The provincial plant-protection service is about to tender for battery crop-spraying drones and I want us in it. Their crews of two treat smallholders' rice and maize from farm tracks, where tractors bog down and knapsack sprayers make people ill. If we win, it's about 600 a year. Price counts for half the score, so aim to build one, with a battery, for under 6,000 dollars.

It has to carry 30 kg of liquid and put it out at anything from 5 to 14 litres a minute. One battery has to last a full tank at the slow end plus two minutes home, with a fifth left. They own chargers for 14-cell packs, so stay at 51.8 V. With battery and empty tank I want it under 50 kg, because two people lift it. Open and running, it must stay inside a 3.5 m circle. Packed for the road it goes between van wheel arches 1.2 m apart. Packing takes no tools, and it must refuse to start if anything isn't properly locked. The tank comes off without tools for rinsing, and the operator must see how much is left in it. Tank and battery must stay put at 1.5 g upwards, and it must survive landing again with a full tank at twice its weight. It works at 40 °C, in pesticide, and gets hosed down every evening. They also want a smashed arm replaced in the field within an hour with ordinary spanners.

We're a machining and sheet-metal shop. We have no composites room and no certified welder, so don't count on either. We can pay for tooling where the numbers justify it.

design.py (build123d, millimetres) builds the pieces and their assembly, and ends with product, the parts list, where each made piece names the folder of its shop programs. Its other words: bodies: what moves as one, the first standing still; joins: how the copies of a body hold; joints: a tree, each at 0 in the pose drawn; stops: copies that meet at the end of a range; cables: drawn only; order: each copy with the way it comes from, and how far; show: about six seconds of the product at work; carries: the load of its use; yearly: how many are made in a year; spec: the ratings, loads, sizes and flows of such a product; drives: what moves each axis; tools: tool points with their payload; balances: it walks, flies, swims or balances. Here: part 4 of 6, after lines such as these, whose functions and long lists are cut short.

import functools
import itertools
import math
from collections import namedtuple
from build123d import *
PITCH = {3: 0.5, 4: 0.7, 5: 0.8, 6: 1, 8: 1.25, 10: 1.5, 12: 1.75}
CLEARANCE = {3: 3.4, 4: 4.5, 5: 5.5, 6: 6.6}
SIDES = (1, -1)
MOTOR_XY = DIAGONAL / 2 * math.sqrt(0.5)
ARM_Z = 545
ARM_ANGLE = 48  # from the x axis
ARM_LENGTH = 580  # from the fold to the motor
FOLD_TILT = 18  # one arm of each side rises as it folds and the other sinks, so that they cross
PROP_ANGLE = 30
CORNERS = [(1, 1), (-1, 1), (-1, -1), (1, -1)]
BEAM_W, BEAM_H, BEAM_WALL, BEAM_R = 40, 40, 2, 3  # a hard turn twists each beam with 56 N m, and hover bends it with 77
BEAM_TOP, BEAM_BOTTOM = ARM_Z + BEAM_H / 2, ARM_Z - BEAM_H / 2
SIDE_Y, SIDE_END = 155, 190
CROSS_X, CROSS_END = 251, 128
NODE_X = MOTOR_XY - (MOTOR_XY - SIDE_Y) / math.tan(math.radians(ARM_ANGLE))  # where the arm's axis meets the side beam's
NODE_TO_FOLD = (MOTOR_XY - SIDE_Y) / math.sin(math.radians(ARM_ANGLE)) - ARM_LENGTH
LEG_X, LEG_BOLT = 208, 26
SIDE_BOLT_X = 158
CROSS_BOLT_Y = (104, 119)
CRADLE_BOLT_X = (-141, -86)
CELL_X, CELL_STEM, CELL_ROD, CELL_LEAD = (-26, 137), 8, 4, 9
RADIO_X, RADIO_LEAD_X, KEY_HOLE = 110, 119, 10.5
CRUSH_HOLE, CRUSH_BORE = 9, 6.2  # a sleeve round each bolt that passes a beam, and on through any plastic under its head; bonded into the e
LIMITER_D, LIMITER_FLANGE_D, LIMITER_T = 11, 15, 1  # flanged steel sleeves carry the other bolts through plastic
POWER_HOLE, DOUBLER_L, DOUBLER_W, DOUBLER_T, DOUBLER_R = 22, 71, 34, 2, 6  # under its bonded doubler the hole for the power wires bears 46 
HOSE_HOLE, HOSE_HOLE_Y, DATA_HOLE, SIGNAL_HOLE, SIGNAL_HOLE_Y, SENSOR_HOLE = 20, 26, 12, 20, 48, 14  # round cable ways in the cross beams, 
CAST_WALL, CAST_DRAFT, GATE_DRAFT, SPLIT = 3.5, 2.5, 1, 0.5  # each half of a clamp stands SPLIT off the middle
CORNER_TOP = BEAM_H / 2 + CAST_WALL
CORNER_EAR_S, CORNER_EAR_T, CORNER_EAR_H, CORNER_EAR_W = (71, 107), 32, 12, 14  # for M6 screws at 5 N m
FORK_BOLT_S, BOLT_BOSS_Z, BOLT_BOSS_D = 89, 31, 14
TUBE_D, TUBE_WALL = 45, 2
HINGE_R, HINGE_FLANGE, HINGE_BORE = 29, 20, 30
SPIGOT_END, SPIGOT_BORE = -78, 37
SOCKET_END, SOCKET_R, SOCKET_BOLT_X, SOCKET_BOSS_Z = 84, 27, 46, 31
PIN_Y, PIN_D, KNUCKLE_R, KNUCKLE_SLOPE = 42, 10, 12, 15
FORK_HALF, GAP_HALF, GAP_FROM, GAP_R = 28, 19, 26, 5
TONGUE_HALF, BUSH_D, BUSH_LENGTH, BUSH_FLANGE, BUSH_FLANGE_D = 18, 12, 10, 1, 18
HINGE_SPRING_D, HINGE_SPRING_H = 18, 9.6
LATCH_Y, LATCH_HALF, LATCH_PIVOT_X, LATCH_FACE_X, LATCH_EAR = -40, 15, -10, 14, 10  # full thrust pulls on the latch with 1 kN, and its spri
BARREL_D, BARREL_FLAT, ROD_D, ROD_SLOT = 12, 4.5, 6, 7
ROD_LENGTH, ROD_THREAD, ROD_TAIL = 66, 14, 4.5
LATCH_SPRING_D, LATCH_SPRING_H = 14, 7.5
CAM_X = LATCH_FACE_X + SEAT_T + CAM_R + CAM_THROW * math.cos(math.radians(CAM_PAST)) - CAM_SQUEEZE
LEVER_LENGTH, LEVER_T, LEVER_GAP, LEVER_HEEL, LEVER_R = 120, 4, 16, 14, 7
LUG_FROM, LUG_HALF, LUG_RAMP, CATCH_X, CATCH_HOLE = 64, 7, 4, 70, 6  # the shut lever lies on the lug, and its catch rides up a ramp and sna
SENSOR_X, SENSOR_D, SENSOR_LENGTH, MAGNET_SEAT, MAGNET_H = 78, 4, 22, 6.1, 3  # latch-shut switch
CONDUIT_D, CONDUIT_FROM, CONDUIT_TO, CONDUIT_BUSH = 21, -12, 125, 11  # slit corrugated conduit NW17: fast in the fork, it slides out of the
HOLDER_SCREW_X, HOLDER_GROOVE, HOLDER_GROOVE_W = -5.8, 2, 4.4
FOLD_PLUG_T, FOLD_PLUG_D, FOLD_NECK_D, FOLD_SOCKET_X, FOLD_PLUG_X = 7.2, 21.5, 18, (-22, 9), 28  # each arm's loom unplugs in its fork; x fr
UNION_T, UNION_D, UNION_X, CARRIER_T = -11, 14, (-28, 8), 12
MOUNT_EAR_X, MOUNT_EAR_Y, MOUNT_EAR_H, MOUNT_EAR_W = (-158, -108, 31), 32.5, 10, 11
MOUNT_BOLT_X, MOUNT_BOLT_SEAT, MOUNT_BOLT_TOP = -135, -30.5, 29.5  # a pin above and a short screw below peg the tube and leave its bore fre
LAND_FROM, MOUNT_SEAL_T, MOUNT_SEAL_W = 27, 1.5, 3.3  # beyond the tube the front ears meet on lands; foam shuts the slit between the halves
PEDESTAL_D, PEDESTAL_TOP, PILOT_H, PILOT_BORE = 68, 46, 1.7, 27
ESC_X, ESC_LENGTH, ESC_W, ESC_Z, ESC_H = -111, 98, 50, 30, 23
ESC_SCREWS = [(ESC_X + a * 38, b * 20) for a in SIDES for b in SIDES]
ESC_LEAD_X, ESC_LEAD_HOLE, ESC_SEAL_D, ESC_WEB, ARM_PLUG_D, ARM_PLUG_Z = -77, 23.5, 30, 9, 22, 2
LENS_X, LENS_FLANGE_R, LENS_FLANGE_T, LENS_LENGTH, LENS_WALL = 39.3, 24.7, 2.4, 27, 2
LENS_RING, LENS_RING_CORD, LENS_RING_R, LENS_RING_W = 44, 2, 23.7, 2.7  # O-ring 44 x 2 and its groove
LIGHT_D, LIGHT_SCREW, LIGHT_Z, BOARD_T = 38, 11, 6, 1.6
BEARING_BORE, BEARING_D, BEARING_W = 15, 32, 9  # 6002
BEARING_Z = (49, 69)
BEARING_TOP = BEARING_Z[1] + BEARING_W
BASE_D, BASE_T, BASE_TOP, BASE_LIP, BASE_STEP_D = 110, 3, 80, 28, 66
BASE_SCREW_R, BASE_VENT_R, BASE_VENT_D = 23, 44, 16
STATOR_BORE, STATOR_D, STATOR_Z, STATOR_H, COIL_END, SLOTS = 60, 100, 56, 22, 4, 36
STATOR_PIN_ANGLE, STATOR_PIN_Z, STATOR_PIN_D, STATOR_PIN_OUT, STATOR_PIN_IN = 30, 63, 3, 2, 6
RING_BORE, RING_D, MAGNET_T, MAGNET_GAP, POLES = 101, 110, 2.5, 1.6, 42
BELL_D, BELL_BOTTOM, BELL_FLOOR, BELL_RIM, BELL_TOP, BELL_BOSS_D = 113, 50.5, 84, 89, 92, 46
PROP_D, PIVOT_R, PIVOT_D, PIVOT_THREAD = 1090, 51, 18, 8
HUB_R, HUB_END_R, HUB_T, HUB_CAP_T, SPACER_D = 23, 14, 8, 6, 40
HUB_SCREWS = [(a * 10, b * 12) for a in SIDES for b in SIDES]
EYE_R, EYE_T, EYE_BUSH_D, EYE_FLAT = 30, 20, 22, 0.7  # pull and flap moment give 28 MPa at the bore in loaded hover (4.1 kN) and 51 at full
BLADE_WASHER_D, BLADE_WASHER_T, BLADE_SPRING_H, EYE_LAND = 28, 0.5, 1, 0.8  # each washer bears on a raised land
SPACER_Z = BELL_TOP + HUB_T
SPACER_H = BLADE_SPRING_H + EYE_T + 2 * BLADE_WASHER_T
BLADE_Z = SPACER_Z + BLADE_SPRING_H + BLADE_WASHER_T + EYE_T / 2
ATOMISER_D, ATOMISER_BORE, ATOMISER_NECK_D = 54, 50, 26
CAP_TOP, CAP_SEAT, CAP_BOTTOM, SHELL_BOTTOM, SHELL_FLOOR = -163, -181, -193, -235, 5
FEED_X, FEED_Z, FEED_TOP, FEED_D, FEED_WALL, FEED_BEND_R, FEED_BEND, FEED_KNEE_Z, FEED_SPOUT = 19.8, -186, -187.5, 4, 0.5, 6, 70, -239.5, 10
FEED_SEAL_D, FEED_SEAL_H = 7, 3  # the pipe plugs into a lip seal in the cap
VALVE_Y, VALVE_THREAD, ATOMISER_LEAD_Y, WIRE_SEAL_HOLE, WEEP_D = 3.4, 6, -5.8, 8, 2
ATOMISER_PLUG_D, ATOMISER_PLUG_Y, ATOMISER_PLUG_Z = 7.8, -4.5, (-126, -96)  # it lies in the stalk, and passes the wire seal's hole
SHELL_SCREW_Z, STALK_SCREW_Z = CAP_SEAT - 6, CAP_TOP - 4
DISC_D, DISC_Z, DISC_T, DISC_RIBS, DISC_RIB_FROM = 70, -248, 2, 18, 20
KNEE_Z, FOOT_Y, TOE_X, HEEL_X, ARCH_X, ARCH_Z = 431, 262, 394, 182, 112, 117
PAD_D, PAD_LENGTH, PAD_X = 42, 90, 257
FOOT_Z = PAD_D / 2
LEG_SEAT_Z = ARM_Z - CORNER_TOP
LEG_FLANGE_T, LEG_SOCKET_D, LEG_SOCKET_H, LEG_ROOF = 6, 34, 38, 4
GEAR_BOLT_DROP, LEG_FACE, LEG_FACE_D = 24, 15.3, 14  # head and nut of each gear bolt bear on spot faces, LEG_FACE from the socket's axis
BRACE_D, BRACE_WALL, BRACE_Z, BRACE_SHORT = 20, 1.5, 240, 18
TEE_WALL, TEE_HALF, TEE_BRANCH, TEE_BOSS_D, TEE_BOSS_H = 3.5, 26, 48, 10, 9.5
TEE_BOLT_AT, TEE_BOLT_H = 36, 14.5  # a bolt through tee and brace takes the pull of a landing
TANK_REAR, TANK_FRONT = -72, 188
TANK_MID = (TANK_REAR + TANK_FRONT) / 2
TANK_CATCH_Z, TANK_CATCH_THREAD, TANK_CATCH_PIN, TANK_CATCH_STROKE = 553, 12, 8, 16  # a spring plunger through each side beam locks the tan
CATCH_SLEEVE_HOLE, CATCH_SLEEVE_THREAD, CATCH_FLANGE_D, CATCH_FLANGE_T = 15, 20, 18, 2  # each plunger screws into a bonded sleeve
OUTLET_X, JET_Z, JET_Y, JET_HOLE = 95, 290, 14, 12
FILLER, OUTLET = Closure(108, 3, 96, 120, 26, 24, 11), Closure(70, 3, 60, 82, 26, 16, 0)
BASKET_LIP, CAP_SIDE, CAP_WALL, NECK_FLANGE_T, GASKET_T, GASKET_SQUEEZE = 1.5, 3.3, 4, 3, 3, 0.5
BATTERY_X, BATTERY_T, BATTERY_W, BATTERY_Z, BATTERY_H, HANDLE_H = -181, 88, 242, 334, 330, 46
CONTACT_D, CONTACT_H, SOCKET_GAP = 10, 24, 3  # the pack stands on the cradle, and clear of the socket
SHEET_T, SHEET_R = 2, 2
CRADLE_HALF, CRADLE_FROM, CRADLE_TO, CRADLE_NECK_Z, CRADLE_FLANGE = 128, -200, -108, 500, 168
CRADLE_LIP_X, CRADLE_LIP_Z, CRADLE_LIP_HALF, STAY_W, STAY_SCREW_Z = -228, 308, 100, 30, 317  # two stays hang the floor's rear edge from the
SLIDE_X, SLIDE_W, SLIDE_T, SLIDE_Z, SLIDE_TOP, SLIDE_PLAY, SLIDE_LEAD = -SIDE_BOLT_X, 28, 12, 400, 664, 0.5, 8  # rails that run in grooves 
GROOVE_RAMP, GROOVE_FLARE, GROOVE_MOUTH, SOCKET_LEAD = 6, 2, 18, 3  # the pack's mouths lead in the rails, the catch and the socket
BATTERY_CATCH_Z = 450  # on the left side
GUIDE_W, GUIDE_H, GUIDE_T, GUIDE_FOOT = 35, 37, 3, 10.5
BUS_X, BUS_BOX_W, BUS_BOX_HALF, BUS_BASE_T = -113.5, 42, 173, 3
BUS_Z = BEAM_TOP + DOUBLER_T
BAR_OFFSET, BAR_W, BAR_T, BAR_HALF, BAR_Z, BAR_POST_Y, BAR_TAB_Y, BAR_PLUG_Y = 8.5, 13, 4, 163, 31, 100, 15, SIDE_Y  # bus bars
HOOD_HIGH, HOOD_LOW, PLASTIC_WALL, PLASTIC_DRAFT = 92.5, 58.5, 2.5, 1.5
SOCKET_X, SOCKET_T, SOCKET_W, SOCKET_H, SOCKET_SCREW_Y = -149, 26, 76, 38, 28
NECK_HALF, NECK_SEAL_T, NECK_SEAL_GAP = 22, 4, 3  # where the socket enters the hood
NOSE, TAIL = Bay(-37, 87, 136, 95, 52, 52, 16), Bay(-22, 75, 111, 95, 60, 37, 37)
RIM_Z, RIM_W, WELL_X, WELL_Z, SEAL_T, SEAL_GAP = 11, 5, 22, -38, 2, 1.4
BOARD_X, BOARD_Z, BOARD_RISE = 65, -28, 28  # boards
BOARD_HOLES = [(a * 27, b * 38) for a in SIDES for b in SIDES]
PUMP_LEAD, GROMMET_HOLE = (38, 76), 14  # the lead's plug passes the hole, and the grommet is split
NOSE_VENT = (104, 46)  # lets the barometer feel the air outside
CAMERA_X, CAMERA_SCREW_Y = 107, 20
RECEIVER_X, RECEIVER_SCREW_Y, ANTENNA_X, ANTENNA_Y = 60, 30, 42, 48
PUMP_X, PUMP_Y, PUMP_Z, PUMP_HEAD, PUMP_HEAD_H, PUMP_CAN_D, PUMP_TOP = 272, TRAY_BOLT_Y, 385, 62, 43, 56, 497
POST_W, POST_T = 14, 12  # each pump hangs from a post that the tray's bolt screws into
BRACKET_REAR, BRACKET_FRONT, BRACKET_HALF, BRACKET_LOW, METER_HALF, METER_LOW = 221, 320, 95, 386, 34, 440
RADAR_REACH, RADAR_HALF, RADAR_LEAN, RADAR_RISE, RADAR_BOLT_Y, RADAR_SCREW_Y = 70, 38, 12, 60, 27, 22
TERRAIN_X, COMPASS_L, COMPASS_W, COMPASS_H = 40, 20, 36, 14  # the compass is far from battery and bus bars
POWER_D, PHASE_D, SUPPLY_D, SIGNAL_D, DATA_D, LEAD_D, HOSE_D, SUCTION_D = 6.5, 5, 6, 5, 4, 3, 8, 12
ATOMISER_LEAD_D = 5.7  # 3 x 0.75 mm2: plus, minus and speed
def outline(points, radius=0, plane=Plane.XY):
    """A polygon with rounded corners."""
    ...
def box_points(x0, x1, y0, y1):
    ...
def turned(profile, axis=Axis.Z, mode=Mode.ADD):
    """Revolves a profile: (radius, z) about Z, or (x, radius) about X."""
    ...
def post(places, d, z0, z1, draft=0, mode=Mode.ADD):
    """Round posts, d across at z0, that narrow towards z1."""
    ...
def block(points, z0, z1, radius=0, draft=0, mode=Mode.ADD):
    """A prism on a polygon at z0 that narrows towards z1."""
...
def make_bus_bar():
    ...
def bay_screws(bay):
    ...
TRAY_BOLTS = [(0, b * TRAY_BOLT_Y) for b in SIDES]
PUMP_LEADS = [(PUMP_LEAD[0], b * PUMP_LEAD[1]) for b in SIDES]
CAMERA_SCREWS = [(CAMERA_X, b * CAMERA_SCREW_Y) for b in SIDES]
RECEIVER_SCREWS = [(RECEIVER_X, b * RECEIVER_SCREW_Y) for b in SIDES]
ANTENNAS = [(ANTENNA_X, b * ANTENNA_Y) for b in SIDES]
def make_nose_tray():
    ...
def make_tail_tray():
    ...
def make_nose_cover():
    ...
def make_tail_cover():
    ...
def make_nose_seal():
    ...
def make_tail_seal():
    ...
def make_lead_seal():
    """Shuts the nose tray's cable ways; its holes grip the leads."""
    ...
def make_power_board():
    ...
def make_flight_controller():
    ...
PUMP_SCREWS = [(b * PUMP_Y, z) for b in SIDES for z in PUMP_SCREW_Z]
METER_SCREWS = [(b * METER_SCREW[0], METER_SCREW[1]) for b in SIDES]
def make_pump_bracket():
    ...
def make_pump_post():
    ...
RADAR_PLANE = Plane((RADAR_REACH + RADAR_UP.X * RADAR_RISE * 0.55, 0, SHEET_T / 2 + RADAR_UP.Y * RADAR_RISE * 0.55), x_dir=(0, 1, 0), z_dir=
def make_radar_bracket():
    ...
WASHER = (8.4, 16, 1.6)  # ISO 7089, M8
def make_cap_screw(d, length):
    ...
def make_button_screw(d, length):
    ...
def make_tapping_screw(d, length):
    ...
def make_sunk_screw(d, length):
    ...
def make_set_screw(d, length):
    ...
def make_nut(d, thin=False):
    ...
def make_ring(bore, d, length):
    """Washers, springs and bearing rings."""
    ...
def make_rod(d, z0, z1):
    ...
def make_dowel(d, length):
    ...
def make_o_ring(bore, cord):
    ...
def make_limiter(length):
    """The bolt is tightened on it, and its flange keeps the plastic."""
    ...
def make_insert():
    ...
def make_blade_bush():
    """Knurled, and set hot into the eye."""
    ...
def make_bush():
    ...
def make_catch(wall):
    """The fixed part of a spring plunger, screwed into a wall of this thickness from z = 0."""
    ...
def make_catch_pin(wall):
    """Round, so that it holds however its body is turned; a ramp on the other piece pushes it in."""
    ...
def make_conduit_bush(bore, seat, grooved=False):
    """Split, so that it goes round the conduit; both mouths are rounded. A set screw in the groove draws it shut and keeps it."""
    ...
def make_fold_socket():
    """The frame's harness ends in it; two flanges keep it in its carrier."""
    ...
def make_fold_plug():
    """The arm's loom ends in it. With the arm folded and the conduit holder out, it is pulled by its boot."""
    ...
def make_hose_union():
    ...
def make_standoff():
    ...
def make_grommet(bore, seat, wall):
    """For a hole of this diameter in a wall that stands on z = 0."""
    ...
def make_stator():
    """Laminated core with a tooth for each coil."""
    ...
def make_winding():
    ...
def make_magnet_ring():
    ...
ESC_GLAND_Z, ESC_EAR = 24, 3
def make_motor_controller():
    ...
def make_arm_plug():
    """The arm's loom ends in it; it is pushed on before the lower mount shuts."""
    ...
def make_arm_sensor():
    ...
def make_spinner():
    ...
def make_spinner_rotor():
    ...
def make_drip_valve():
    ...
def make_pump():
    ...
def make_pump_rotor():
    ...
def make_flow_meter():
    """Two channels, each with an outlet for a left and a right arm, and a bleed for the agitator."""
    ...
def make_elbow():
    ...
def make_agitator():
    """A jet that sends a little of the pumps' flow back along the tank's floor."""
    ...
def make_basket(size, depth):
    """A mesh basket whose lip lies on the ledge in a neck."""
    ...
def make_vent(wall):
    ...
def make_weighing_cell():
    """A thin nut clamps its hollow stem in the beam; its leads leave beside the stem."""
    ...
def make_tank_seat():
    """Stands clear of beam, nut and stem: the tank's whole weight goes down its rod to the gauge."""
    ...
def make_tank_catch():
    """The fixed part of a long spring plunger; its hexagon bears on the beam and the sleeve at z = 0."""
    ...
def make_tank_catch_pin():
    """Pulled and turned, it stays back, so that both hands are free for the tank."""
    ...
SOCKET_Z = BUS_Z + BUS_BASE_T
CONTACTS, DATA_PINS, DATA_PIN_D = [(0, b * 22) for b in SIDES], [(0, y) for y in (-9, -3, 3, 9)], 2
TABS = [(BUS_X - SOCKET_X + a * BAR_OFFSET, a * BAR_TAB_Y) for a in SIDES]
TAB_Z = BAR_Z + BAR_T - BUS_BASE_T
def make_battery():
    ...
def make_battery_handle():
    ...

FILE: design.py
def make_battery_socket():
    with BuildPart() as part:
        block(box_points(-SOCKET_T / 2, SOCKET_T / 2, -SOCKET_W / 2, SOCKET_W / 2), 0, SOCKET_H, SOCKET_LEAD + 1)
        chamfer(part.faces().sort_by(Axis.Z)[-1].edges(), SOCKET_LEAD)
        block(box_points(0, SOCKET_T / 2 + NECK_SEAL_T, -NECK_HALF, NECK_HALF), 0, SOCKET_H)
        block(box_points(0, TABS[0][0] + 6, -NECK_HALF, NECK_HALF), TAB_Z + 3, SOCKET_H)
        post(DATA_PINS, DATA_PIN_D, SOCKET_H, SOCKET_H + CONTACT_H / 2)
        post(TABS, 11, TAB_Z, TAB_Z + 3)
        post(TABS, CLEARANCE[5], TAB_Z, SOCKET_H, mode=Mode.SUBTRACT)
        post([(0, y) for _, y in SOCKET_SCREWS], 4, 0, 10, mode=Mode.SUBTRACT)
    return part.part


PLUG_H = 18
PLUG_SCREWS = [(a * BAR_OFFSET, 0) for a in SIDES]


def make_power_plug():
    with BuildPart() as part:
        block(box_points(-17, 17, -11.5, 11.5), 0, -PLUG_H, 7)
        post(PLUG_SCREWS, 4, 0, -9, mode=Mode.SUBTRACT)
    return part.part


def make_radio():
    with BuildPart() as part:
        block(box_points(-12, 14, -10, 10), 0, -77, 5)
        post([(0, 0)], 5, 0, -13, mode=Mode.SUBTRACT)
    return part.part


RECEIVER_H, ANTENNA_STUD = 22, 11


def make_receiver():
    with BuildPart() as part:
        block(box_points(-28, 28, -42, 42), 0, RECEIVER_H, 5)
        post([(0, y) for _, y in RECEIVER_SCREWS], 4, 0, 10, mode=Mode.SUBTRACT)
    return part.part


def make_antenna():
    with BuildPart() as part:
        turned([(0, -ANTENNA_STUD), (6, -ANTENNA_STUD), (6, 0), (17, 0), (16, 36), (0, 36)])
        fillet(part.faces().sort_by(Axis.Z)[-1].edges(), 4)
    return part.part


CAMERA_DROP, CAMERA_LAMP_Y = 33, 29


def make_camera():
    with BuildPart() as part:
        block(box_points(-10, 10, -27, 27), 0, -18, 4)
        extrude(outline(box_points(-43, 43, -CAMERA_DROP - 16, -CAMERA_DROP + 16), 9, Plane.YZ.offset(-14)), 28)
        peg((14, 0, -CAMERA_DROP), (1, 0, 0), 25, 6)
        peg((18, 0, -CAMERA_DROP), (1, 0, 0), 17, 2, Mode.SUBTRACT)
        post([(0, y) for _, y in CAMERA_SCREWS], 4, 0, -10, mode=Mode.SUBTRACT)
    return part.part


def make_radar():
    with BuildPart() as part:
        block(box_points(-34, 34, -26, 26), 0, 15, 6)
        block(box_points(-31, 31, -23, 23), 15, 19, 5, 20)
        post([(b * RADAR_SCREW_Y, 0) for b in SIDES], 4, 0, 9, mode=Mode.SUBTRACT)
    return part.part


def make_compass():
    with BuildPart() as part:
        block(box_points(-COMPASS_L / 2, COMPASS_L / 2, -COMPASS_W / 2, COMPASS_W / 2), 0, COMPASS_H, 3)
    return part.part


# ================================================================ places
FLIP = Rot(180, 0, 0)
FOUR = range(4)
HAND = [sx * sy for sx, sy in CORNERS]  # 1: the arm folds to its own left and its rotor turns anticlockwise
MOTORS = [Pos(sx * MOTOR_XY, sy * MOTOR_XY, ARM_Z) for sx, sy in CORNERS]
ARMS = [at * Rot(0, 0, heading) for at, heading in zip(MOTORS, (ARM_ANGLE, 180 - ARM_ANGLE, 180 + ARM_ANGLE, -ARM_ANGLE))]
HINGES = [at * Pos(-ARM_LENGTH, 0, 0) * Rot(FOLD_TILT + 90 * (1 - hand), 0, 0) for at, hand in zip(ARMS, HAND)]
PINS = [at * Pos(0, PIN_Y, 0) for at in HINGES]
LEVERS = [at * Pos(CAM_X, LATCH_Y, 0) for at in HINGES]
LEVER_CATCHES, LEVER_WALL = [at * Pos(CATCH_X, LATCH_Y, LATCH_HALF) for at in HINGES], LATCH_HALF - LEVER_GAP / 2
FORK_BOLTS = [at * Pos(FORK_BOLT_S - NODE_TO_FOLD - ARM_LENGTH, 0, 0) for at in ARMS]
CARRIERS = [at * Rot(90 * (1 - hand), 0, 0) for at, hand in zip(FORK_BOLTS, HAND)]  # y towards the side that the arm folds to
ROTORS = [at * Rot(0, 0, -hand * PROP_ANGLE) for at, hand in zip(MOTORS, HAND)]
BLADES = [at * Rot(0, 0, turn) * Pos(PIVOT_R, 0, BLADE_Z) for at in ROTORS for turn in (0, 180)]
LIGHTS = [at * Pos(LENS_X, 0, 0) * Rot(0, 90, 0) for at in ARMS]
NOZZLES = [at * Rot(0, 0, 90 * (1 + hand)) for at, hand in zip(ARMS, HAND)]
NODES = [Pos(sx * NODE_X, sy * SIDE_Y, ARM_Z) * turn for (sx, sy), turn in zip(CORNERS, (Rot(0, 0, 0), Rot(0, 180, 0), Rot(0, 0, 180), FLIP))]
LEGS = [Pos(sx * LEG_X, sy * SIDE_Y, LEG_SEAT_Z) for sx, sy in CORNERS]
NOSE_AT, TAIL_AT = Pos(CROSS_X, 0, BEAM_TOP), Pos(-CROSS_X, 0, BEAM_TOP) * Rot(0, 0, 180)
BAYS = [(NOSE_AT, NOSE), (TAIL_AT, TAIL)]
COVER_UP = Pos(0, 0, RIM_Z + SEAL_GAP)
POWER_AT = NOSE_AT * Pos(BOARD_X, 0, BOARD_Z)
FLIGHT_AT = POWER_AT * Pos(0, 0, BOARD_RISE)
BUS_AT = Pos(BUS_X, 0, BUS_Z)
BATTERY_AT = Pos(BATTERY_X, 0, BATTERY_Z)
FILLER_TOP, OUTLET_TOP = Location(FILLER_PLANE), Location(OUTLET_PLANE)
CAMERA_AT = NOSE_AT * Pos(CAMERA_X, 0, WELL_Z)
RADAR_AT = Pos(TEE_AT.X, 0, BRACE_Z + BRACE_D / 2)
RADARS = [RADAR_AT * Location(RADAR_PLANE), RADAR_AT * Pos(TERRAIN_X, 0, 0) * Rot(0, 0, 90) * FLIP]
PUMPS = [Pos(PUMP_X, b * PUMP_Y, 0) for b in SIDES]
CELLS = [(x, b * SIDE_Y) for b in SIDES for x in CELL_X]
SLIDES = [Pos(SLIDE_X, b * CRADLE_HALF, SLIDE_Z) * Rot(0, 0, 90 * (1 - b)) * Rot(90, 0, 0) for b in SIDES]
SLIDE_BOLTS = [h["at"][:2] for h in SLIDE_HOLES]


def tee_place(sx, sy):
    down = Vector(sx * LEG_WAY.X, sy * LEG_WAY.Y, LEG_WAY.Z)
    return Location(Plane((sx * TEE_AT.X, sy * TEE_AT.Y, TEE_AT.Z), x_dir=down, z_dir=down.cross(Vector(0, -sy, 0))))


TEES = [tee_place(*corner) for corner in CORNERS]
SHELL_TOP, SHELL_BOTTOM_Z = ARM_Z + CORNER_TOP, ARM_Z - CORNER_TOP
GUIDES = [Pos(-LEG_X, b * SIDE_Y, SHELL_TOP) * Rot(0, 0, 90 * (1 - b)) for b in SIDES]
GUIDED = [(GUIDE_T + LIMITER_T) * (sx < 0) for sx, _ in CORNERS]
RAIL_BOLTS = [(SLIDE_X, b * SIDE_Y) for b in SIDES]
FRAME_BOLTS = [  # x, y, z of the head, z of the nut
    *[(SIDE_BOLT_X, b * SIDE_Y, SHELL_TOP, SHELL_BOTTOM_Z) for b in SIDES], *[(sx * CROSS_X, sy * y, SHELL_TOP, SHELL_BOTTOM_Z) for sx, sy in CORNERS for y in CROSS_BOLT_Y],
    *[(TANK_MID + x, b * SIDE_Y, BEAM_TOP, BEAM_BOTTOM - LOCATOR_T - LIMITER_T) for b in SIDES for x, _ in LOCATOR_HOLES],
]
TRAY_SLEEVES = [(a * CROSS_X, y) for a in SIDES for _, y in TRAY_BOLTS]
BUS_TOP, TRAY_TOP, SLEEVE_Z, BAY_WASHER = SOCKET_Z + HOOD_UP + PLASTIC_WALL, BEAM_TOP + PLASTIC_WALL, BEAM_BOTTOM + BEAM_WALL, (6.4, 12, 1.6)
BAY_BOLTS = [Pos(x, y, BUS_TOP) for x, y in CRADLE_BOLTS] + [Pos(x, y, TRAY_TOP) for x, y in TRAY_SLEEVES]
FRAME_NUTS = [(x, y, z) for x, y, _, z in FRAME_BOLTS] + [(x, y, SHELL_BOTTOM_Z) for x, y in RAIL_BOLTS] + [(x, y, BEAM_BOTTOM - SHEET_T) for x, y in CRADLE_BOLTS + TRAY_SLEEVES[2:]]
CRUSH_SLEEVES = [(x, b * SIDE_Y) for b in SIDES for x in SIDE_BOLTS_X if x not in CRADLE_BOLT_X] + [(a * CROSS_X, b * y) for a in SIDES for b in SIDES for y in CROSS_BOLT_Y]
LOCATORS = [Pos(TANK_MID, b * SIDE_Y, BEAM_BOTTOM - LOCATOR_T) * Rot(0, 0, 90 * (1 - b)) for b in SIDES]
TANK_CATCHES = [Location(Plane((TANK_MID, b * (SIDE_Y + BEAM_W / 2), TANK_CATCH_Z), x_dir=(1, 0, 0), z_dir=(0, b, 0))) for b in SIDES]
BATTERY_CATCH, BATTERY_WALL = Location(Plane((SLIDE_X, CRADLE_HALF + SHEET_T, BATTERY_CATCH_Z), x_dir=(-1, 0, 0), z_dir=(0, 1, 0))), SHEET_T + SLIDE_T
ROD_FROM, ALONG_X = LATCH_PIVOT_X - ROD_TAIL, Rot(0, 90, 0)
HOLDER_SCREW, MOUNT_PIN, WIRE_SEAL_H = 12, 8, 12


def point(frame, *xyz):
    return tuple((frame * Pos(*xyz)).position)


def way(frame, *xyz):
    return tuple(Vector(point(frame, *xyz)) - frame.position)


if __name__ == "__main__":
    cap_screw, button_screw, tapping_screw = functools.cache(make_cap_screw), functools.cache(make_button_screw), functools.cache(make_tapping_screw)
    nut, ring = functools.cache(make_nut), functools.cache(make_ring)

    def copies(piece, places):
        return [place * piece for place in places]

    def spread(frames, places, z, turn=Rot(0, 0, 0)):
        return [frame * Pos(x, y, z) * turn for frame in frames for x, y in places]

    WORLD = [Location()]
    CENTRE = [(0, 0)]
    assembly = Compound(children=[
        *copies(make_side_beam(), [Pos(0, b * SIDE_Y, ARM_Z) for b in SIDES]),  # Side beam
        *copies(make_cross_beam(), [Pos(a * CROSS_X, 0, ARM_Z) * Rot(0, 0, 90) for a in SIDES]),  # Cross beam
        *copies(make_beam_doubler(), [Pos(BUS_X, b * SIDE_Y, BEAM_TOP) for b in SIDES]),  # Beam doubler
        *copies(make_grommet(POWER_HOLE - 4, POWER_HOLE, BEAM_WALL + DOUBLER_T), [Pos(BUS_X, b * SIDE_Y, BEAM_TOP - BEAM_WALL) for b in SIDES]),  # Power grommet
        *copies(make_grommet(2 * HOSE_D + 0.4, HOSE_HOLE, BEAM_WALL), [Pos(CROSS_X, b * HOSE_HOLE_Y, BEAM_BOTTOM) for b in SIDES]),  # Hose grommet
        Pos(CROSS_X, 0, BEAM_BOTTOM) * make_grommet(DATA_HOLE - 3, DATA_HOLE, BEAM_WALL),  # Data grommet-1
        *copies(ring(CRUSH_BORE, CRUSH_HOLE - 0.1, BEAM_TOP - SLEEVE_Z), spread(WORLD, CRUSH_SLEEVES, SLEEVE_Z)),  # Crush sleeve
        *copies(ring(CRUSH_BORE, CRUSH_HOLE - 0.1, BUS_TOP - SLEEVE_Z), spread(WORLD, CRADLE_BOLTS, SLEEVE_Z)),  # Bus sleeve
        *copies(ring(CRUSH_BORE, CRUSH_HOLE - 0.1, TRAY_TOP - SLEEVE_Z), spread(WORLD, TRAY_SLEEVES, SLEEVE_Z)),  # Tray sleeve
        *copies(make_corner_shell(), NODES),  # Corner shell
        *copies(make_threaded_corner_shell(), [at * FLIP for at in NODES]),  # Threaded corner shell
        *copies(cap_screw(6, 25), spread(NODES, CORNER_EARS, CORNER_EAR_H)),  # Corner screw
        *copies(button_screw(6, 55), [Pos(x, y, z) for x, y, z, _ in FRAME_BOLTS]),  # Frame bolt
        *copies(ring(*BAY_WASHER), BAY_BOLTS),  # Bay washer
        *copies(button_screw(6, 65), spread(BAY_BOLTS[:4], CENTRE, BAY_WASHER[2])),  # Bus bolt
        *copies(button_screw(6, 60), spread(BAY_BOLTS[4:], CENTRE, BAY_WASHER[2])),  # Bay bolt
        *copies(button_screw(6, 60), spread(WORLD, RAIL_BOLTS, SHELL_TOP + SHEET_T)),  # Rail bolt
        *copies(nut(6), [Pos(*at) * FLIP for at in FRAME_NUTS]),  # Frame nut
        *copies(make_hinge_fork(), HINGES),  # Hinge fork
        *copies(make_hinge_socket(), HINGES),  # Hinge socket
        *copies(button_screw(6, 16), [at * turn * Pos(0, 0, BOLT_BOSS_Z) for at in FORK_BOLTS for turn in (Rot(0, 0, 0), FLIP)]),  # Fork screw
        *copies(make_socket_carrier(), [at * Location(Plane.YZ.offset(-CARRIER_T / 2)) for at in CARRIERS]),  # Socket carrier
        *copies(make_fold_socket(), spread(CARRIERS, [(0, FOLD_PLUG_T)], 0)),  # Fold socket
        *copies(make_fold_plug(), spread(CARRIERS, [(0, FOLD_PLUG_T)], 0)),  # Fold plug
        *copies(make_hose_union(), spread(CARRIERS, [(0, UNION_T)], 0)),  # Hose union
        *copies(button_screw(6, 12), [at * turn * Pos(SOCKET_BOLT_X, 0, SOCKET_BOSS_Z) for at in HINGES for turn in (Rot(0, 0, 0), FLIP)]),  # Tube screw
        *copies(make_conduit_bush(CONDUIT_D, SPIGOT_BORE, True), [at * Rot(0, 0, 180) for at in HINGES]),  # Conduit holder
        *copies(make_set_screw(4, HOLDER_SCREW), spread(HINGES, [(HOLDER_SCREW_X, 0)], SPIGOT_BORE / 2 - HOLDER_GROOVE + HOLDER_SCREW)),  # Holder screw
        *copies(make_conduit_bush(CONDUIT_D + 1.5, HINGE_BORE), HINGES),  # Conduit guide
        *copies(make_bush(), [at * turn * Pos(0, 0, TONGUE_HALF) for at in PINS for turn in (Rot(0, 0, 0), FLIP)]),  # Hinge bush
        *copies(make_hinge_pin(), PINS),  # Hinge pin
        *copies(make_ring(*WASHER), spread(PINS, CENTRE, -FORK_HALF, FLIP)),  # Hinge washer
        *copies(ring(PIN_THREAD + 0.4, HINGE_SPRING_D, HINGE_SPRING_H), spread(PINS, CENTRE, -FORK_HALF - WASHER[2], FLIP)),  # Hinge spring
        *copies(nut(PIN_THREAD), spread(PINS, CENTRE, -FORK_HALF - WASHER[2] - HINGE_SPRING_H, FLIP)),  # Hinge nut
        *copies(make_latch_anchor(), spread(HINGES, [(LATCH_PIVOT_X, LATCH_Y)], 0)),  # Latch anchor
        *copies(make_latch_barrel(), LEVERS),  # Latch barrel
        *copies(make_latch_rod(), spread(HINGES, [(ROD_FROM, LATCH_Y)], 0, ALONG_X)),  # Latch rod
        *copies(ring(ROD_D + 0.4, LATCH_SPRING_D, LATCH_SPRING_H), spread(LEVERS, [(BARREL_FLAT, 0)], 0, ALONG_X)),  # Latch spring
        *copies(nut(ROD_D), spread(LEVERS, [(BARREL_FLAT + LATCH_SPRING_H, 0)], 0, ALONG_X)),  # Latch nut
        *copies(make_latch_lever(), LEVERS),  # Latch lever
        *copies(make_latch_saddle(), HINGES),  # Latch saddle
        *copies(make_sunk_screw(3, 12), [at * Pos(SEAT_X - SEAT_SUNK, y, z) * ALONG_X for at in HINGES for y, z in SEAT_SCREWS]),  # Saddle screw
        *copies(make_catch(LEVER_WALL), LEVER_CATCHES),  # Lever catch
        *copies(make_catch_pin(LEVER_WALL), LEVER_CATCHES),  # Lever catch pin

        *copies(make_rod(6, 0, MAGNET_H), [at * Pos(MAGNET_AT) * Rot(90, 0, 0) for at in LEVERS]),  # Arm magnet
        *copies(make_arm_sensor(), HINGES),  # Arm sensor
        *copies(make_arm_tube(), ARMS),  # Arm tube
        *copies(make_upper_mount(), ARMS),  # Upper mount
        *copies(make_lower_mount(), ARMS),  # Lower mount
        *copies(cap_screw(4, 20), spread(ARMS, MOUNT_EARS, -MOUNT_EAR_H, FLIP)),  # Mount screw
        *copies(button_screw(5, 10), spread(ARMS, [(MOUNT_BOLT_X, 0)], MOUNT_BOLT_SEAT, FLIP)),  # Mount bolt
        *copies(make_dowel(5, MOUNT_PIN), spread(ARMS, [(MOUNT_BOLT_X, 0)], TUBE_D / 2 - TUBE_WALL)),  # Mount pin
        *copies(make_mount_seal(), [at * lie for at in ARMS for lie in (Pos(0, 0, -SPLIT), Pos(0, 0, MOUNT_SEAL_T - SPLIT) * FLIP)]),  # Mount seal
        *copies(make_controller_seal(), spread(ARMS, [(ESC_LEAD_X, 0)], ESC_SEAT_Z)),  # Controller seal
        *copies(make_motor_controller(), ARMS),  # Motor controller
        *copies(make_arm_plug(), ARMS),  # Arm plug
        *copies(cap_screw(4, 10), spread(ARMS, ESC_SCREWS, ESC_Z + ESC_EAR)),  # Controller screw
        *copies(make_light_lens(), LIGHTS),  # Light lens
        *copies(make_o_ring(LENS_RING, LENS_RING_CORD), spread(LIGHTS, CENTRE, LENS_RING_X - LENS_X + LENS_RING_W / 2)),  # Lens ring
        *copies(make_light_board(), spread(LIGHTS, CENTRE, LIGHT_Z)),  # Light board
        *copies(tapping_screw(2.9, 9.5), spread(LIGHTS, LIGHT_SCREWS, LIGHT_Z, FLIP)),  # Light screw
        *copies(make_motor_base(), ARMS),  # Motor base
        *copies(cap_screw(5, 12), spread(ARMS, BASE_SCREWS, PEDESTAL_TOP - 4, FLIP)),  # Motor screw
        *copies(make_grommet(BASE_VENT_D - 4, BASE_VENT_D, BASE_T), spread(ARMS, [(-BASE_VENT_R, 0)], PEDESTAL_TOP)),  # Phase grommet
        *copies(make_dowel(STATOR_PIN_D, STATOR_PIN_IN + STATOR_PIN_OUT), [at * Location(Plane(STATOR_PIN_AT, z_dir=STATOR_PIN_WAY).offset(-STATOR_PIN_IN)) for at in ARMS]),  # Stator pin
        *copies(make_stator(), ARMS),  # Stator
        *copies(make_winding(), ARMS),  # Winding
        *copies(ring(21, BEARING_D, BEARING_W), [at * Pos(0, 0, z) for at in ARMS for z in BEARING_Z]),  # Bearing outer
        *copies(ring(BEARING_BORE, 20.4, BEARING_W), [at * Pos(0, 0, z) for at in ROTORS for z in BEARING_Z]),  # Bearing inner
        *copies(make_bearing_sleeve(), ARMS),  # Bearing sleeve
        *copies(ring(BEARING_BORE + 0.1, 19, SLEEVE_TO - SPACER_FROM), spread(ROTORS, CENTRE, SPACER_FROM)),  # Bearing spacer
        *copies(make_motor_shaft(), ROTORS),  # Motor shaft
        *copies(ring(BEARING_BORE + 0.1, 19, BELL_FLOOR - BEARING_TOP), spread(ROTORS, CENTRE, BEARING_TOP)),  # Bell spacer
        *copies(ring(PILOT_BORE, BEARING_D - 0.5, BEARING_Z[0] - PEDESTAL_TOP - PILOT_H), spread(ARMS, CENTRE, PEDESTAL_TOP + PILOT_H)),  # Preload spring
        *copies(ring(6.4, 20, 3), spread(ROTORS, CENTRE, BEARING_Z[0] - 3)),  # Shaft washer
        *copies(cap_screw(6, 12), spread(ROTORS, CENTRE, BEARING_Z[0] - 3, FLIP)),  # Shaft screw
        *copies(make_rotor_bell(), ROTORS),  # Rotor bell
        *copies(make_magnet_ring(), ROTORS),  # Magnet ring
        *copies(make_hub_plate(), spread(ROTORS, CENTRE, BELL_TOP)),  # Hub plate
        *copies(make_hub_spacer(), spread(ROTORS, CENTRE, SPACER_Z)),  # Hub spacer
        *copies(make_hub_cap(), spread(ROTORS, CENTRE, SPACER_Z + SPACER_H)),  # Hub cap
        *copies(button_screw(5, 45), spread(ROTORS, HUB_SCREWS, SPACER_Z + SPACER_H + HUB_CAP_T)),  # Hub screw
        *copies(button_screw(PIVOT_THREAD, 35), spread(ROTORS, PIVOTS, SPACER_Z + SPACER_H + HUB_CAP_T)),  # Blade bolt
        *copies(ring(PIVOT_THREAD + 0.2, PIVOT_D, SPACER_H), spread(ROTORS, PIVOTS, SPACER_Z)),  # Blade sleeve
        *copies(ring(PIVOT_D + 0.4, BLADE_WASHER_D, BLADE_SPRING_H), spread(ROTORS, PIVOTS, SPACER_Z)),  # Blade spring
        *copies(ring(PIVOT_D + 0.2, BLADE_WASHER_D, BLADE_WASHER_T), [at * Pos(0, 0, z) for at in BLADES for z in (-EYE_T / 2 - BLADE_WASHER_T, EYE_T / 2)]),  # Blade washer
        *copies(make_left_blade(), BLADES[0:2] + BLADES[4:6]),  # Left blade
        *copies(make_right_blade(), BLADES[2:4] + BLADES[6:8]),  # Right blade
        *copies(make_left_blade_core(), BLADES[0:2] + BLADES[4:6]),  # Left blade core
        *copies(make_right_blade_core(), BLADES[2:4] + BLADES[6:8]),  # Right blade core
        *copies(make_blade_bush(), BLADES),  # Blade bush
        *copies(make_stalk_joint(), ARMS),  # Stalk joint
        *copies(make_stalk(), ARMS),  # Stalk
        *copies(make_atomiser_cap(), NOZZLES),  # Atomiser cap
        *copies(button_screw(3, 6), [at * Pos(a * ATOMISER_NECK_D / 2, 0, STALK_SCREW_Z) * Rot(0, 90 * a, 0) for at in NOZZLES for a in SIDES]),  # Stalk screw
        *copies(ring(ATOMISER_LEAD_D, WIRE_SEAL_HOLE + 0.6, WIRE_SEAL_H), spread(NOZZLES, [(0, ATOMISER_LEAD_Y)], CAP_BOTTOM)),  # Wire seal
        *copies(ring(FEED_D - 0.3, FEED_SEAL_D + 0.2, FEED_SEAL_H), spread(NOZZLES, [(FEED_X, VALVE_Y)], CAP_BOTTOM)),  # Feed seal
        *copies(make_set_screw(5, 6), [at * Pos(FEED_PLUG_SUNK - CAP_SPIGOT_R, VALVE_Y, FEED_Z) * Rot(0, -90, 0) for at in NOZZLES]),  # Feed plug
        *copies(make_feed_pipe(), NOZZLES),  # Feed pipe
        *copies(button_screw(3, 8), [at * Pos(0, b * ATOMISER_D / 2, SHELL_SCREW_Z) * Rot(-90 * b, 0, 0) for at in NOZZLES for b in SIDES]),  # Shell screw
        *copies(make_drip_valve(), spread(NOZZLES, [(0, VALVE_Y)], 0)),  # Anti-drip valve
        *copies(make_atomiser_shell(), NOZZLES),  # Atomiser shell
        *copies(make_spinner(), NOZZLES),  # Atomiser motor
        *copies(make_spinner_rotor(), NOZZLES),  # Atomiser rotor
        *copies(make_rod(ATOMISER_PLUG_D, *ATOMISER_PLUG_Z), spread(NOZZLES, [(0, ATOMISER_PLUG_Y)], 0)),  # Atomiser plug
        *copies(button_screw(3, 10), spread(NOZZLES, SPINNER_SCREWS, SHELL_BOTTOM, FLIP)),  # Atomiser screw
        *copies(make_atomiser_disc(), spread(NOZZLES, CENTRE, DISC_Z)),  # Atomiser disc
        *copies(button_screw(3, 8), spread(NOZZLES, CENTRE, DISC_Z, FLIP)),  # Disc screw
        *copies(make_leg_socket(), LEGS),  # Leg socket
        *copies(button_screw(6, 65), [Pos(sx * (LEG_X - LEG_BOLT), sy * SIDE_Y, SHELL_TOP + t) for (sx, sy), t in zip(CORNERS, GUIDED)]),  # Leg bolt
        *copies(nut(6), [at * Pos(-sx * LEG_BOLT, 0, -LEG_FLANGE_T) * FLIP for at, (sx, _) in zip(LEGS, CORNERS)]),  # Leg nut
        *copies(cap_screw(6, 16), [at * Pos(sx * LEG_BOLT, 0, -LEG_FLANGE_T) * FLIP for at, (sx, _) in zip(LEGS, CORNERS)]),  # Leg screw
        *copies(button_screw(6, 10), [Pos(sx * (LEG_X + LEG_BOLT), sy * SIDE_Y, SHELL_TOP + t) for (sx, sy), t in zip(CORNERS, GUIDED)]),  # Corner top screw
        *copies(make_gear_loop(), [Rot(0, 0, 0), Rot(0, 0, 180)]),  # Gear loop
        *copies(button_screw(6, 40), [at * Pos(0, sy * LEG_FACE, -GEAR_BOLT_DROP) * Rot(-90 * sy, 0, 0) for at, (_, sy) in zip(LEGS, CORNERS)]),  # Gear bolt
        *copies(nut(6), [at * Pos(0, -sy * LEG_FACE, -GEAR_BOLT_DROP) * Rot(90 * sy, 0, 0) for at, (_, sy) in zip(LEGS, CORNERS)]),  # Gear nut
        *copies(make_foot_pad(), [Pos(sx * PAD_X, sy * FOOT_Y, FOOT_Z) for sx, sy in CORNERS]),  # Foot pad
        *copies(make_gear_brace(), [Pos(a * TEE_AT.X, 0, BRACE_Z) * Rot(0, 0, 90 * a) for a in SIDES]),  # Gear brace
        *copies(make_tee_clamp(), TEES),  # Tee clamp
        *copies(make_tee_back(), TEES),  # Tee back
        *copies(tapping_screw(4.2, 19), spread(TEES, TEE_SCREWS, TEE_BOSS_H)),  # Tee screw
        *copies(button_screw(4, 35), spread(TEES, TEE_BOLT, TEE_BOLT_H)),  # Tee bolt
        *copies(nut(4), spread(TEES, TEE_BOLT, -TEE_BOLT_H, FLIP)),  # Tee nut
        Location() * make_tank(),  # Tank-1
        FILLER_TOP * make_filler_neck(),  # Filler neck-1
        FILLER_TOP * make_basket(FILLER, 70),  # Filler screen-1
        FILLER_TOP * Pos(0, 0, cap_levels(FILLER)[1] - GASKET_T) * make_filler_gasket(),  # Filler gasket-1
        FILLER_TOP * make_filler_cap(),  # Filler cap-1
        FILLER_TOP * Pos(0, 0, cap_levels(FILLER)[2]) * make_vent(CAP_WALL),  # Cap vent-1
        OUTLET_TOP * make_outlet_neck(),  # Outlet neck-1
        OUTLET_TOP * make_basket(OUTLET, 20),  # Strainer-1
        OUTLET_TOP * Pos(0, 0, cap_levels(OUTLET)[1] - GASKET_T) * make_outlet_gasket(),  # Outlet gasket-1
        OUTLET_TOP * make_outlet_cap(),  # Outlet cap-1
        *copies(make_elbow(), spread([OUTLET_TOP], ELBOWS, ELBOW_Z)),  # Suction elbow
        Pos(TANK_FRONT, JET_Y, JET_Z) * make_agitator(),  # Agitator-1
        LOCATORS[0] * make_wide_tank_locator(),  # Wide tank locator-1
        LOCATORS[1] * make_tank_locator(),  # Tank locator-1
        *copies(make_limiter(LOCATOR_T), spread(LOCATORS, LOCATOR_HOLES, LOCATOR_T, FLIP)),  # Locator sleeve
        *copies(make_catch_sleeve(), TANK_CATCHES),  # Catch sleeve
        *copies(make_tank_catch(), TANK_CATCHES),  # Tank catch
        *copies(make_tank_catch_pin(), TANK_CATCHES),  # Tank catch pin
        *copies(make_weighing_cell(), spread(WORLD, CELLS, BEAM_BOTTOM)),  # Weighing cell
        *copies(nut(CELL_STEM, True), spread(WORLD, CELLS, BEAM_TOP)),  # Cell nut
        *copies(make_tank_seat(), spread(WORLD, CELLS, BEAM_BOTTOM)),  # Tank seat
        *copies(make_radio(), [Pos(RADIO_X, b * SIDE_Y, BEAM_BOTTOM) for b in SIDES]),  # Radio
        *copies(button_screw(5, 12), [Pos(RADIO_X, b * SIDE_Y, BEAM_BOTTOM + BEAM_WALL) for b in SIDES]),  # Radio screw
        Location() * make_battery_cradle(),  # Battery cradle-1
        *copies(make_battery_stay(), spread(WORLD, TRAY_BOLTS, 0)),  # Battery stay
        *copies(button_screw(5, 12), [Pos(STAY_X - SHEET_T / 2, y, STAY_SCREW_Z) * Rot(0, -90, 0) for _, y in TRAY_BOLTS]),  # Stay screw
        *copies(nut(5), [Pos(CRADLE_LIP_X + SHEET_T / 2, y, STAY_SCREW_Z) * ALONG_X for _, y in TRAY_BOLTS]),  # Stay nut
        BATTERY_CATCH * make_catch(BATTERY_WALL),  # Battery catch-1
        BATTERY_CATCH * make_catch_pin(BATTERY_WALL),  # Battery catch pin-1
        *copies(make_battery_slide(), SLIDES),  # Battery slide
        *copies(make_sunk_screw(4, 20), spread(SLIDES, SLIDE_BOLTS, SLIDE_T - SLIDE_SUNK)),  # Slide screw
        *copies(nut(4), spread(SLIDES, SLIDE_BOLTS, -SHEET_T, FLIP)),  # Slide nut
        *copies(make_rail_bracket(), [Pos(SLIDE_X, 0, 0) * Rot(0, 0, 90 * (1 - b)) for b in SIDES]),  # Rail bracket
        *copies(make_battery_guide(), GUIDES),  # Battery guide
        *copies(make_limiter(GUIDE_T), spread(GUIDES, LEG_BOLTS, 0)),  # Guide sleeve
        BATTERY_AT * make_battery(),  # Battery-1
        BATTERY_AT * Pos(0, 0, BATTERY_H) * make_battery_handle(),  # Battery handle-1
        BUS_AT * make_bus_base(),  # Bus base-1
        BUS_AT * Pos(0, 0, BUS_BASE_T) * make_bus_seal(),  # Bus seal-1
        BUS_AT * Pos(NECK_X - NECK_SEAL_T, 0, BUS_BASE_T) * Location(Plane.YZ) * make_neck_seal(),  # Neck seal-1
        BUS_AT * Pos(0, 0, BUS_BASE_T + HOOD_UP) * make_bus_hood(),  # Bus hood-1
        *copies(make_bus_bar(), [BUS_AT * Pos(a * BAR_OFFSET, 0, BAR_Z) * Rot(0, 0, 90 * (1 - a)) for a in SIDES]),  # Bus bar
        *copies(tapping_screw(4.2, 16), spread([BUS_AT], BAR_POSTS, BAR_Z + BAR_T)),  # Bar screw
        Pos(SOCKET_X, 0, SOCKET_Z) * make_battery_socket(),  # Battery socket-1
        *copies(make_rod(CONTACT_D, 0, CONTACT_H), spread([Pos(SOCKET_X, 0, SOCKET_Z)], CONTACTS, SOCKET_H)),  # Socket contact
        *copies(button_screw(4, 10), spread([BUS_AT], SOCKET_SCREWS, 0, FLIP)),  # Socket screw
        *copies(cap_screw(5, 20), spread([Pos(SOCKET_X, 0, SOCKET_Z)], TABS, SOCKET_H)),  # Terminal screw
        *copies(nut(5), spread([Pos(SOCKET_X, 0, BUS_Z)], TABS, BAR_Z, FLIP)),  # Terminal nut
        *copies(make_power_plug(), [BUS_AT * Pos(0, b * BAR_PLUG_Y, BAR_Z) for b in SIDES]),  # Power plug
        *copies(cap_screw(4, 10), spread([BUS_AT * Pos(0, b * BAR_PLUG_Y, 0) for b in SIDES], PLUG_SCREWS, BAR_Z + BAR_T)),  # Plug screw
        NOSE_AT * make_nose_tray(),  # Nose tray-1
        NOSE_AT * Pos(*NOSE_VENT, WELL_Z) * FLIP * make_vent(PLASTIC_WALL),  # Nose vent-1
        NOSE_AT * Pos(0, 0, RIM_Z) * make_nose_seal(),  # Nose seal-1
        NOSE_AT * Pos(0, 0, PLASTIC_WALL) * make_lead_seal(),  # Lead seal-1
        NOSE_AT * COVER_UP * make_nose_cover(),  # Nose cover-1
        TAIL_AT * make_tail_tray(),  # Tail tray-1
        TAIL_AT * Pos(0, 0, RIM_Z) * make_tail_seal(),  # Tail seal-1
        TAIL_AT * COVER_UP * make_tail_cover(),  # Tail cover-1
        *copies(tapping_screw(2.9, 13), [at * COVER_UP * Pos(x, y, PLASTIC_WALL) for at, bay in BAYS for x, y in bay_screws(bay)]),  # Cover screw
        *copies(make_insert(), spread([POWER_AT], BOARD_HOLES, 0)),  # Board insert
        POWER_AT * make_power_board(),  # Power board-1
        *copies(make_standoff(), spread([POWER_AT], BOARD_HOLES, BOARD_T)),  # Board damper
        FLIGHT_AT * make_flight_controller(),  # Flight controller-1
        *copies(cap_screw(3, 6), spread([FLIGHT_AT], BOARD_HOLES, BOARD_T)),  # Board screw
        *copies(make_grommet(SIGNAL_D, GROMMET_HOLE, PLASTIC_WALL), spread([NOSE_AT], PUMP_LEADS, WELL_Z) + spread([TAIL_AT], [(0, SIGNAL_HOLE_Y)], 0)),  # Grommet
        CAMERA_AT * make_camera(),  # Camera-1
        *copies(make_rod(18, 0, 2), [CAMERA_AT * Pos(14, b * CAMERA_LAMP_Y, -CAMERA_DROP) * Rot(0, 90, 0) for b in SIDES]),  # Camera lamp
        *copies(button_screw(4, 10), spread([NOSE_AT], CAMERA_SCREWS, WELL_Z + PLASTIC_WALL)),  # Camera screw
        TAIL_AT * Pos(RECEIVER_X, 0, WELL_Z + PLASTIC_WALL) * make_receiver(),  # Receiver-1
        *copies(button_screw(4, 10), spread([TAIL_AT], RECEIVER_SCREWS, WELL_Z, FLIP)),  # Receiver screw
        *copies(make_antenna(), spread([TAIL_AT * COVER_UP], ANTENNAS, TAIL.high)),  # Antenna
        *copies(nut(12), spread([TAIL_AT * COVER_UP], ANTENNAS, TAIL.high - PLASTIC_WALL, FLIP)),  # Antenna nut
        Location() * make_pump_bracket(),  # Pump bracket-1
        *copies(make_pump_post(), [Pos(0, b * PUMP_Y + POST_T / 2, 0) * Rot(90, 0, 0) for b in SIDES]),  # Pump post
        *copies(make_pump(), PUMPS),  # Pump
        *copies(make_pump_rotor(), PUMPS),  # Pump rotor
        *copies(button_screw(4, 25), [Pos(BRACKET_REAR, y, z) * Rot(0, -90, 0) for y, z in PUMP_SCREWS]),  # Pump screw
        Location() * make_flow_meter(),  # Flow meter-1
        *copies(button_screw(4, 10), [Pos(BRACKET_FRONT, y, z) * Rot(0, 90, 0) for y, z in METER_SCREWS]),  # Meter screw
        RADAR_AT * make_radar_bracket(),  # Radar bracket-1
        *copies(button_screw(5, 30), spread([RADAR_AT], [(0, b * RADAR_BOLT_Y) for b in SIDES], SHEET_T)),  # Radar bolt
        *copies(nut(5), spread([RADAR_AT], [(0, b * RADAR_BOLT_Y) for b in SIDES], -BRACE_D, FLIP)),  # Radar nut
        RADARS[0] * make_radar(),  # Obstacle radar-1
        RADARS[1] * make_radar(),  # Terrain radar-1
        RADAR_AT * Pos(0, 0, SHEET_T) * make_compass(),  # Compass-1
        *copies(button_screw(4, 8), spread(RADARS, [(b * RADAR_SCREW_Y, 0) for b in SIDES], -SHEET_T, FLIP)),  # Radar screw
    ])


# ================================================================ pieces
def made(name, material, finish, **more):
    return {name: {"folder": name.lower().replace(" ", "_"), "material": material, "finish": finish, **more}}


def standard(size, *names):
    return {name: {"bought": size, "finish": "blackened steel"} for name in names}  # black zinc flake, for washing down


def unit(name, what, finish, grams, *threads, **more):
    return {name: {"bought": what, "finish": finish, "grams": grams, **({"threads": list(threads)} if threads else {}), **more}}


def grommet(name, size, grams):
    return unit(name, f"rubber grommet {size}", "black rubber", grams, material="rubber EPDM")


def thread(d, start, end, male=False, pitch=None):
    return {"male": male, "d": d, "pitch": pitch or PITCH[d], "from": list(start), "to": list(end)}


def tapped_along_z(d, places, z0, z1):
    return [thread(d, (x, y, z0), (x, y, z1)) for x, y in places]


def closure_thread(size, male):
    ends = (neck_barrel(size)[1][1], closure_thread_ends(size)[0]) if male else (cap_levels(size)[0], closure_thread_ends(size)[1])
    return {"threads": [thread(size.thread, *((0, 0, z) for z in ends), male, size.pitch)]}


WROUGHT, HARD, SHEET, CAST, NYLON, STAINLESS = "aluminium 6061-T6", "aluminium 7075-T6", "aluminium 5052-H32", "aluminium A380", "PA6-GF30", "stainless steel 303"
BLACK, DARK, BLACK_PLASTIC, GREY_PLASTIC, WHITE_PLASTIC = "#1b1b1d paint", "#303134 paint", "#1b1b1d plastic", "#a9abad plastic", "#f0f0ee plastic"
TEMPERED = "stainless steel 420"  # bar as supplied, quenched and tempered to a yield of 600 MPa
ANODISED, GREY_ANODISED = "#1b1b1d anodised", "#303134 anodised"
MOTOR = f"frameless brushless outrunner motor 100 x 22, {SLOTS} slots in 0.2 mm electrical steel, {POLES} poles of N42SH, 85 rpm/V, 52 V 2400 W"
SPINNER = "sealed brushless atomiser motor with driver, 52 V 300 W, 16000 rpm, speed by PWM, lead of 3 x 0.75 mm2 with a sealed plug"
PUMP = "diaphragm pump with brushless motor and driver, 52 V 120 W, 8 L/min"
BATTERY = "hard-cased lithium battery pack 14S 51.8 V 30 Ah with protection, fuse, thermistor, anti-spark switch, power button, and CAN data on charge, cells and current"
SOCKET = "blind-mate battery socket, two 10 mm contacts and four CAN pins, floating by 1.5 mm, 300 A, 600 A for 10 s"
CAMERA = "sealed forward camera with video transmitter, two lamps and a foot gasket, 12 V 10 W"

CELL = "weighing cell 20 kg with hollow M8 stem, seat on a push rod and overload stop, 12 V CAN"
BARREL_THREAD = [(a * BARREL_D / 2, 0, 0) for a in SIDES]
CONTROLLER = "potted sensorless motor controller 14S 150 A, CAN, with fused outlets for atomiser (10 A, and PWM for its speed) and light, and a sealed, keyed, latching plug, IP67"
FOLD_PLUG = "sealed, keyed, latching connector, IP67, with crimp contacts: 2 x 8 AWG for 150 A peak, and 4 for signals"
CATCH = "spring plunger M10 with knob and round 5 mm pin, 8 to 18 N, thread {:g} long"
TANK_CATCH = f"stainless spring plunger M12 with knob and rest position, hardened round 8 mm pin, stroke {TANK_CATCH_STROKE}, 8 to 22 N, thread {CATCH_SLEEVE_L} long"
RADAR_THREADS = tapped_along_z(4, [(b * RADAR_SCREW_Y, 0) for b in SIDES], 0, 9)

PIECES = {
    **made("Side beam", WROUGHT, ANODISED), **made("Cross beam", WROUGHT, ANODISED), **made("Corner shell", CAST, BLACK), **made("Threaded corner shell", CAST, BLACK),
    **made("Beam doubler", WROUGHT, ANODISED), **made("Socket carrier", "acetal (POM)", BLACK_PLASTIC), **made("Mount seal", "foam", "black foam"), **made("Controller seal", "foam", "black foam"),
    **made("Hinge fork", WROUGHT, GREY_ANODISED), **made("Hinge socket", WROUGHT, GREY_ANODISED), **made("Hinge pin", TEMPERED, "stainless steel"),
    **made("Latch anchor", TEMPERED, "stainless steel", threads=[thread(ROD_D, *BARREL_THREAD)]), **made("Latch barrel", TEMPERED, "stainless steel"), **made("Latch saddle", "phosphor bronze", "bronze"),
    **made("Latch rod", TEMPERED, "stainless steel", threads=[thread(ROD_D, (0, 0, 0), (0, 0, ROD_THREAD), True), thread(ROD_D, (0, 0, ROD_LENGTH), (0, 0, ROD_LENGTH - ROD_THREAD), True)]),
    **made("Latch lever", WROUGHT, ANODISED), **made("Arm tube", WROUGHT, GREY_ANODISED), **made("Upper mount", CAST, BLACK), **made("Lower mount", CAST, BLACK),
    **made("Light lens", "PC", "clear"), **made("Light board", "FR4", "green plastic"),
    **made("Motor base", WROUGHT, ANODISED), **made("Bearing sleeve", WROUGHT, "aluminium"), **made("Motor shaft", STAINLESS, "stainless steel"), **made("Rotor bell", WROUGHT, GREY_ANODISED),
    **made("Hub plate", WROUGHT, ANODISED), **made("Hub spacer", WROUGHT, "aluminium"), **made("Hub cap", WROUGHT, ANODISED),
    **made("Left blade", NYLON, BLACK_PLASTIC), **made("Right blade", NYLON, BLACK_PLASTIC), **made("Left blade core", NYLON, BLACK_PLASTIC), **made("Right blade core", NYLON, BLACK_PLASTIC),
    **made("Stalk joint", "rubber EPDM", "black rubber"), **made("Stalk", WROUGHT, ANODISED), **made("Atomiser disc", "acetal (POM)", BLACK_PLASTIC),
    **made("Atomiser cap", WROUGHT, ANODISED), **made("Atomiser shell", WROUGHT, GREY_ANODISED), **made("Feed pipe", "stainless steel 316", "stainless steel"),
    **made("Leg socket", CAST, BLACK), **made("Gear loop", WROUGHT, ANODISED), **made("Foot pad", "rubber EPDM", "black rubber"), **made("Gear brace", WROUGHT, ANODISED),
    **made("Tee clamp", NYLON, BLACK_PLASTIC), **made("Tee back", NYLON, BLACK_PLASTIC),
    **made("Tank", "HDPE", WHITE_PLASTIC), **made("Tank locator", "acetal (POM)", BLACK_PLASTIC), **made("Wide tank locator", "acetal (POM)", BLACK_PLASTIC),
    **made("Catch sleeve", WROUGHT, ANODISED, threads=[thread(TANK_CATCH_THREAD, (0, 0, -CATCH_SLEEVE_L), (0, 0, CATCH_SLEEVE_THREAD - CATCH_SLEEVE_L))]),
    **made("Filler neck", "HDPE", WHITE_PLASTIC, **closure_thread(FILLER, True)), **made("Filler cap", "PP", BLACK_PLASTIC, **closure_thread(FILLER, False)), **made("Filler gasket", "rubber FKM", "black rubber"),
    **made("Outlet neck", "HDPE", WHITE_PLASTIC, **closure_thread(OUTLET, True)), **made("Outlet cap", "PP", BLACK_PLASTIC, **closure_thread(OUTLET, False)), **made("Outlet gasket", "rubber FKM", "black rubber"),
    **made("Battery cradle", SHEET, "#77797c paint"), **made("Battery slide", "acetal (POM)", "#c9cacb plastic"), **made("Rail bracket", SHEET, BLACK), **made("Battery guide", NYLON, BLACK_PLASTIC),
    **made("Bus base", "PA6-GF30 V0", BLACK_PLASTIC), **made("Bus hood", "PA6-GF30 V0", BLACK_PLASTIC), **made("Bus bar", "copper", "tin"),
    **made("Battery stay", SHEET, "#77797c paint"), **made("Bus seal", "foam", "black foam"), **made("Neck seal", "foam", "black foam"), **made("Pump post", WROUGHT, ANODISED),
    **made("Nose tray", "ASA", BLACK_PLASTIC), **made("Nose seal", "foam", "black foam"), **made("Lead seal", "rubber EPDM", "black rubber"), **made("Nose cover", "ASA", GREY_PLASTIC),
    **made("Tail tray", "ASA", BLACK_PLASTIC), **made("Tail seal", "foam", "black foam"), **made("Tail cover", "ASA", GREY_PLASTIC),
    **made("Power board", "FR4", "green plastic"), **made("Flight controller", "FR4", "green plastic"), **made("Pump bracket", SHEET, BLACK), **made("Radar bracket", SHEET, BLACK),
    **standard("ISO4762 M3x6", "Board screw"), **standard("ISO4762 M4x10", "Controller screw", "Plug screw"), **standard("ISO4762 M4x20", "Mount screw"),
    **standard("ISO4762 M5x12", "Motor screw"), **standard("ISO4762 M5x20", "Terminal screw"), **standard("ISO4762 M6x25", "Corner screw"), **standard("ISO7380 M5x45", "Hub screw"), **standard("ISO4762 M6x12", "Shaft screw"), **standard("ISO4762 M6x16", "Leg screw"),
    **standard("ISO7380 M3x6", "Stalk screw"), **standard("ISO7380 M3x8", "Disc screw", "Shell screw"), **standard("ISO7380 M3x10", "Atomiser screw"), **standard("ISO10642 M4x20", "Slide screw"), **standard("ISO7380 M4x8", "Radar screw"),
    **standard("ISO7380 M4x10", "Socket screw", "Camera screw", "Receiver screw", "Meter screw"), **standard("ISO7380 M5x30", "Radar bolt"), **standard("ISO7380 M5x12", "Radio screw", "Stay screw"),
    **standard("ISO7380 M5x10", "Mount bolt"), **standard("ISO7380 M6x10", "Corner top screw"), **standard("ISO7380 M6x55", "Frame bolt"), **standard("ISO7380 M6x65", "Bus bolt", "Leg bolt"),
    **standard("TAPPING 2.9x9.5", "Light screw"), **standard("TAPPING 2.9x13", "Cover screw"), **standard("TAPPING 4.2x16", "Bar screw"), **standard("TAPPING 4.2x19", "Tee screw"),
    **standard("ISO7040 M5", "Radar nut", "Terminal nut", "Stay nut"), **standard("ISO7040 M6", "Frame nut", "Leg nut", "Latch nut", "Gear nut"), **standard("ISO4035 M12", "Antenna nut"),
    **standard("ISO7089 M8", "Hinge washer"), **standard("ISO7040 M8", "Hinge nut"), **standard("ISO7380 M8x35", "Blade bolt"), **standard("ISO10511 M4", "Slide nut", "Tee nut"),
    **standard("ISO7380 M6x12", "Tube screw"), **standard("ISO7380 M6x40", "Gear bolt"), **standard("ISO10642 M3x12", "Saddle screw"), **standard("ISO4026 M5x6", "Feed plug"), **standard("ISO7380 M6x16", "Fork screw"), **standard("ISO4026 M4x12", "Holder screw"),
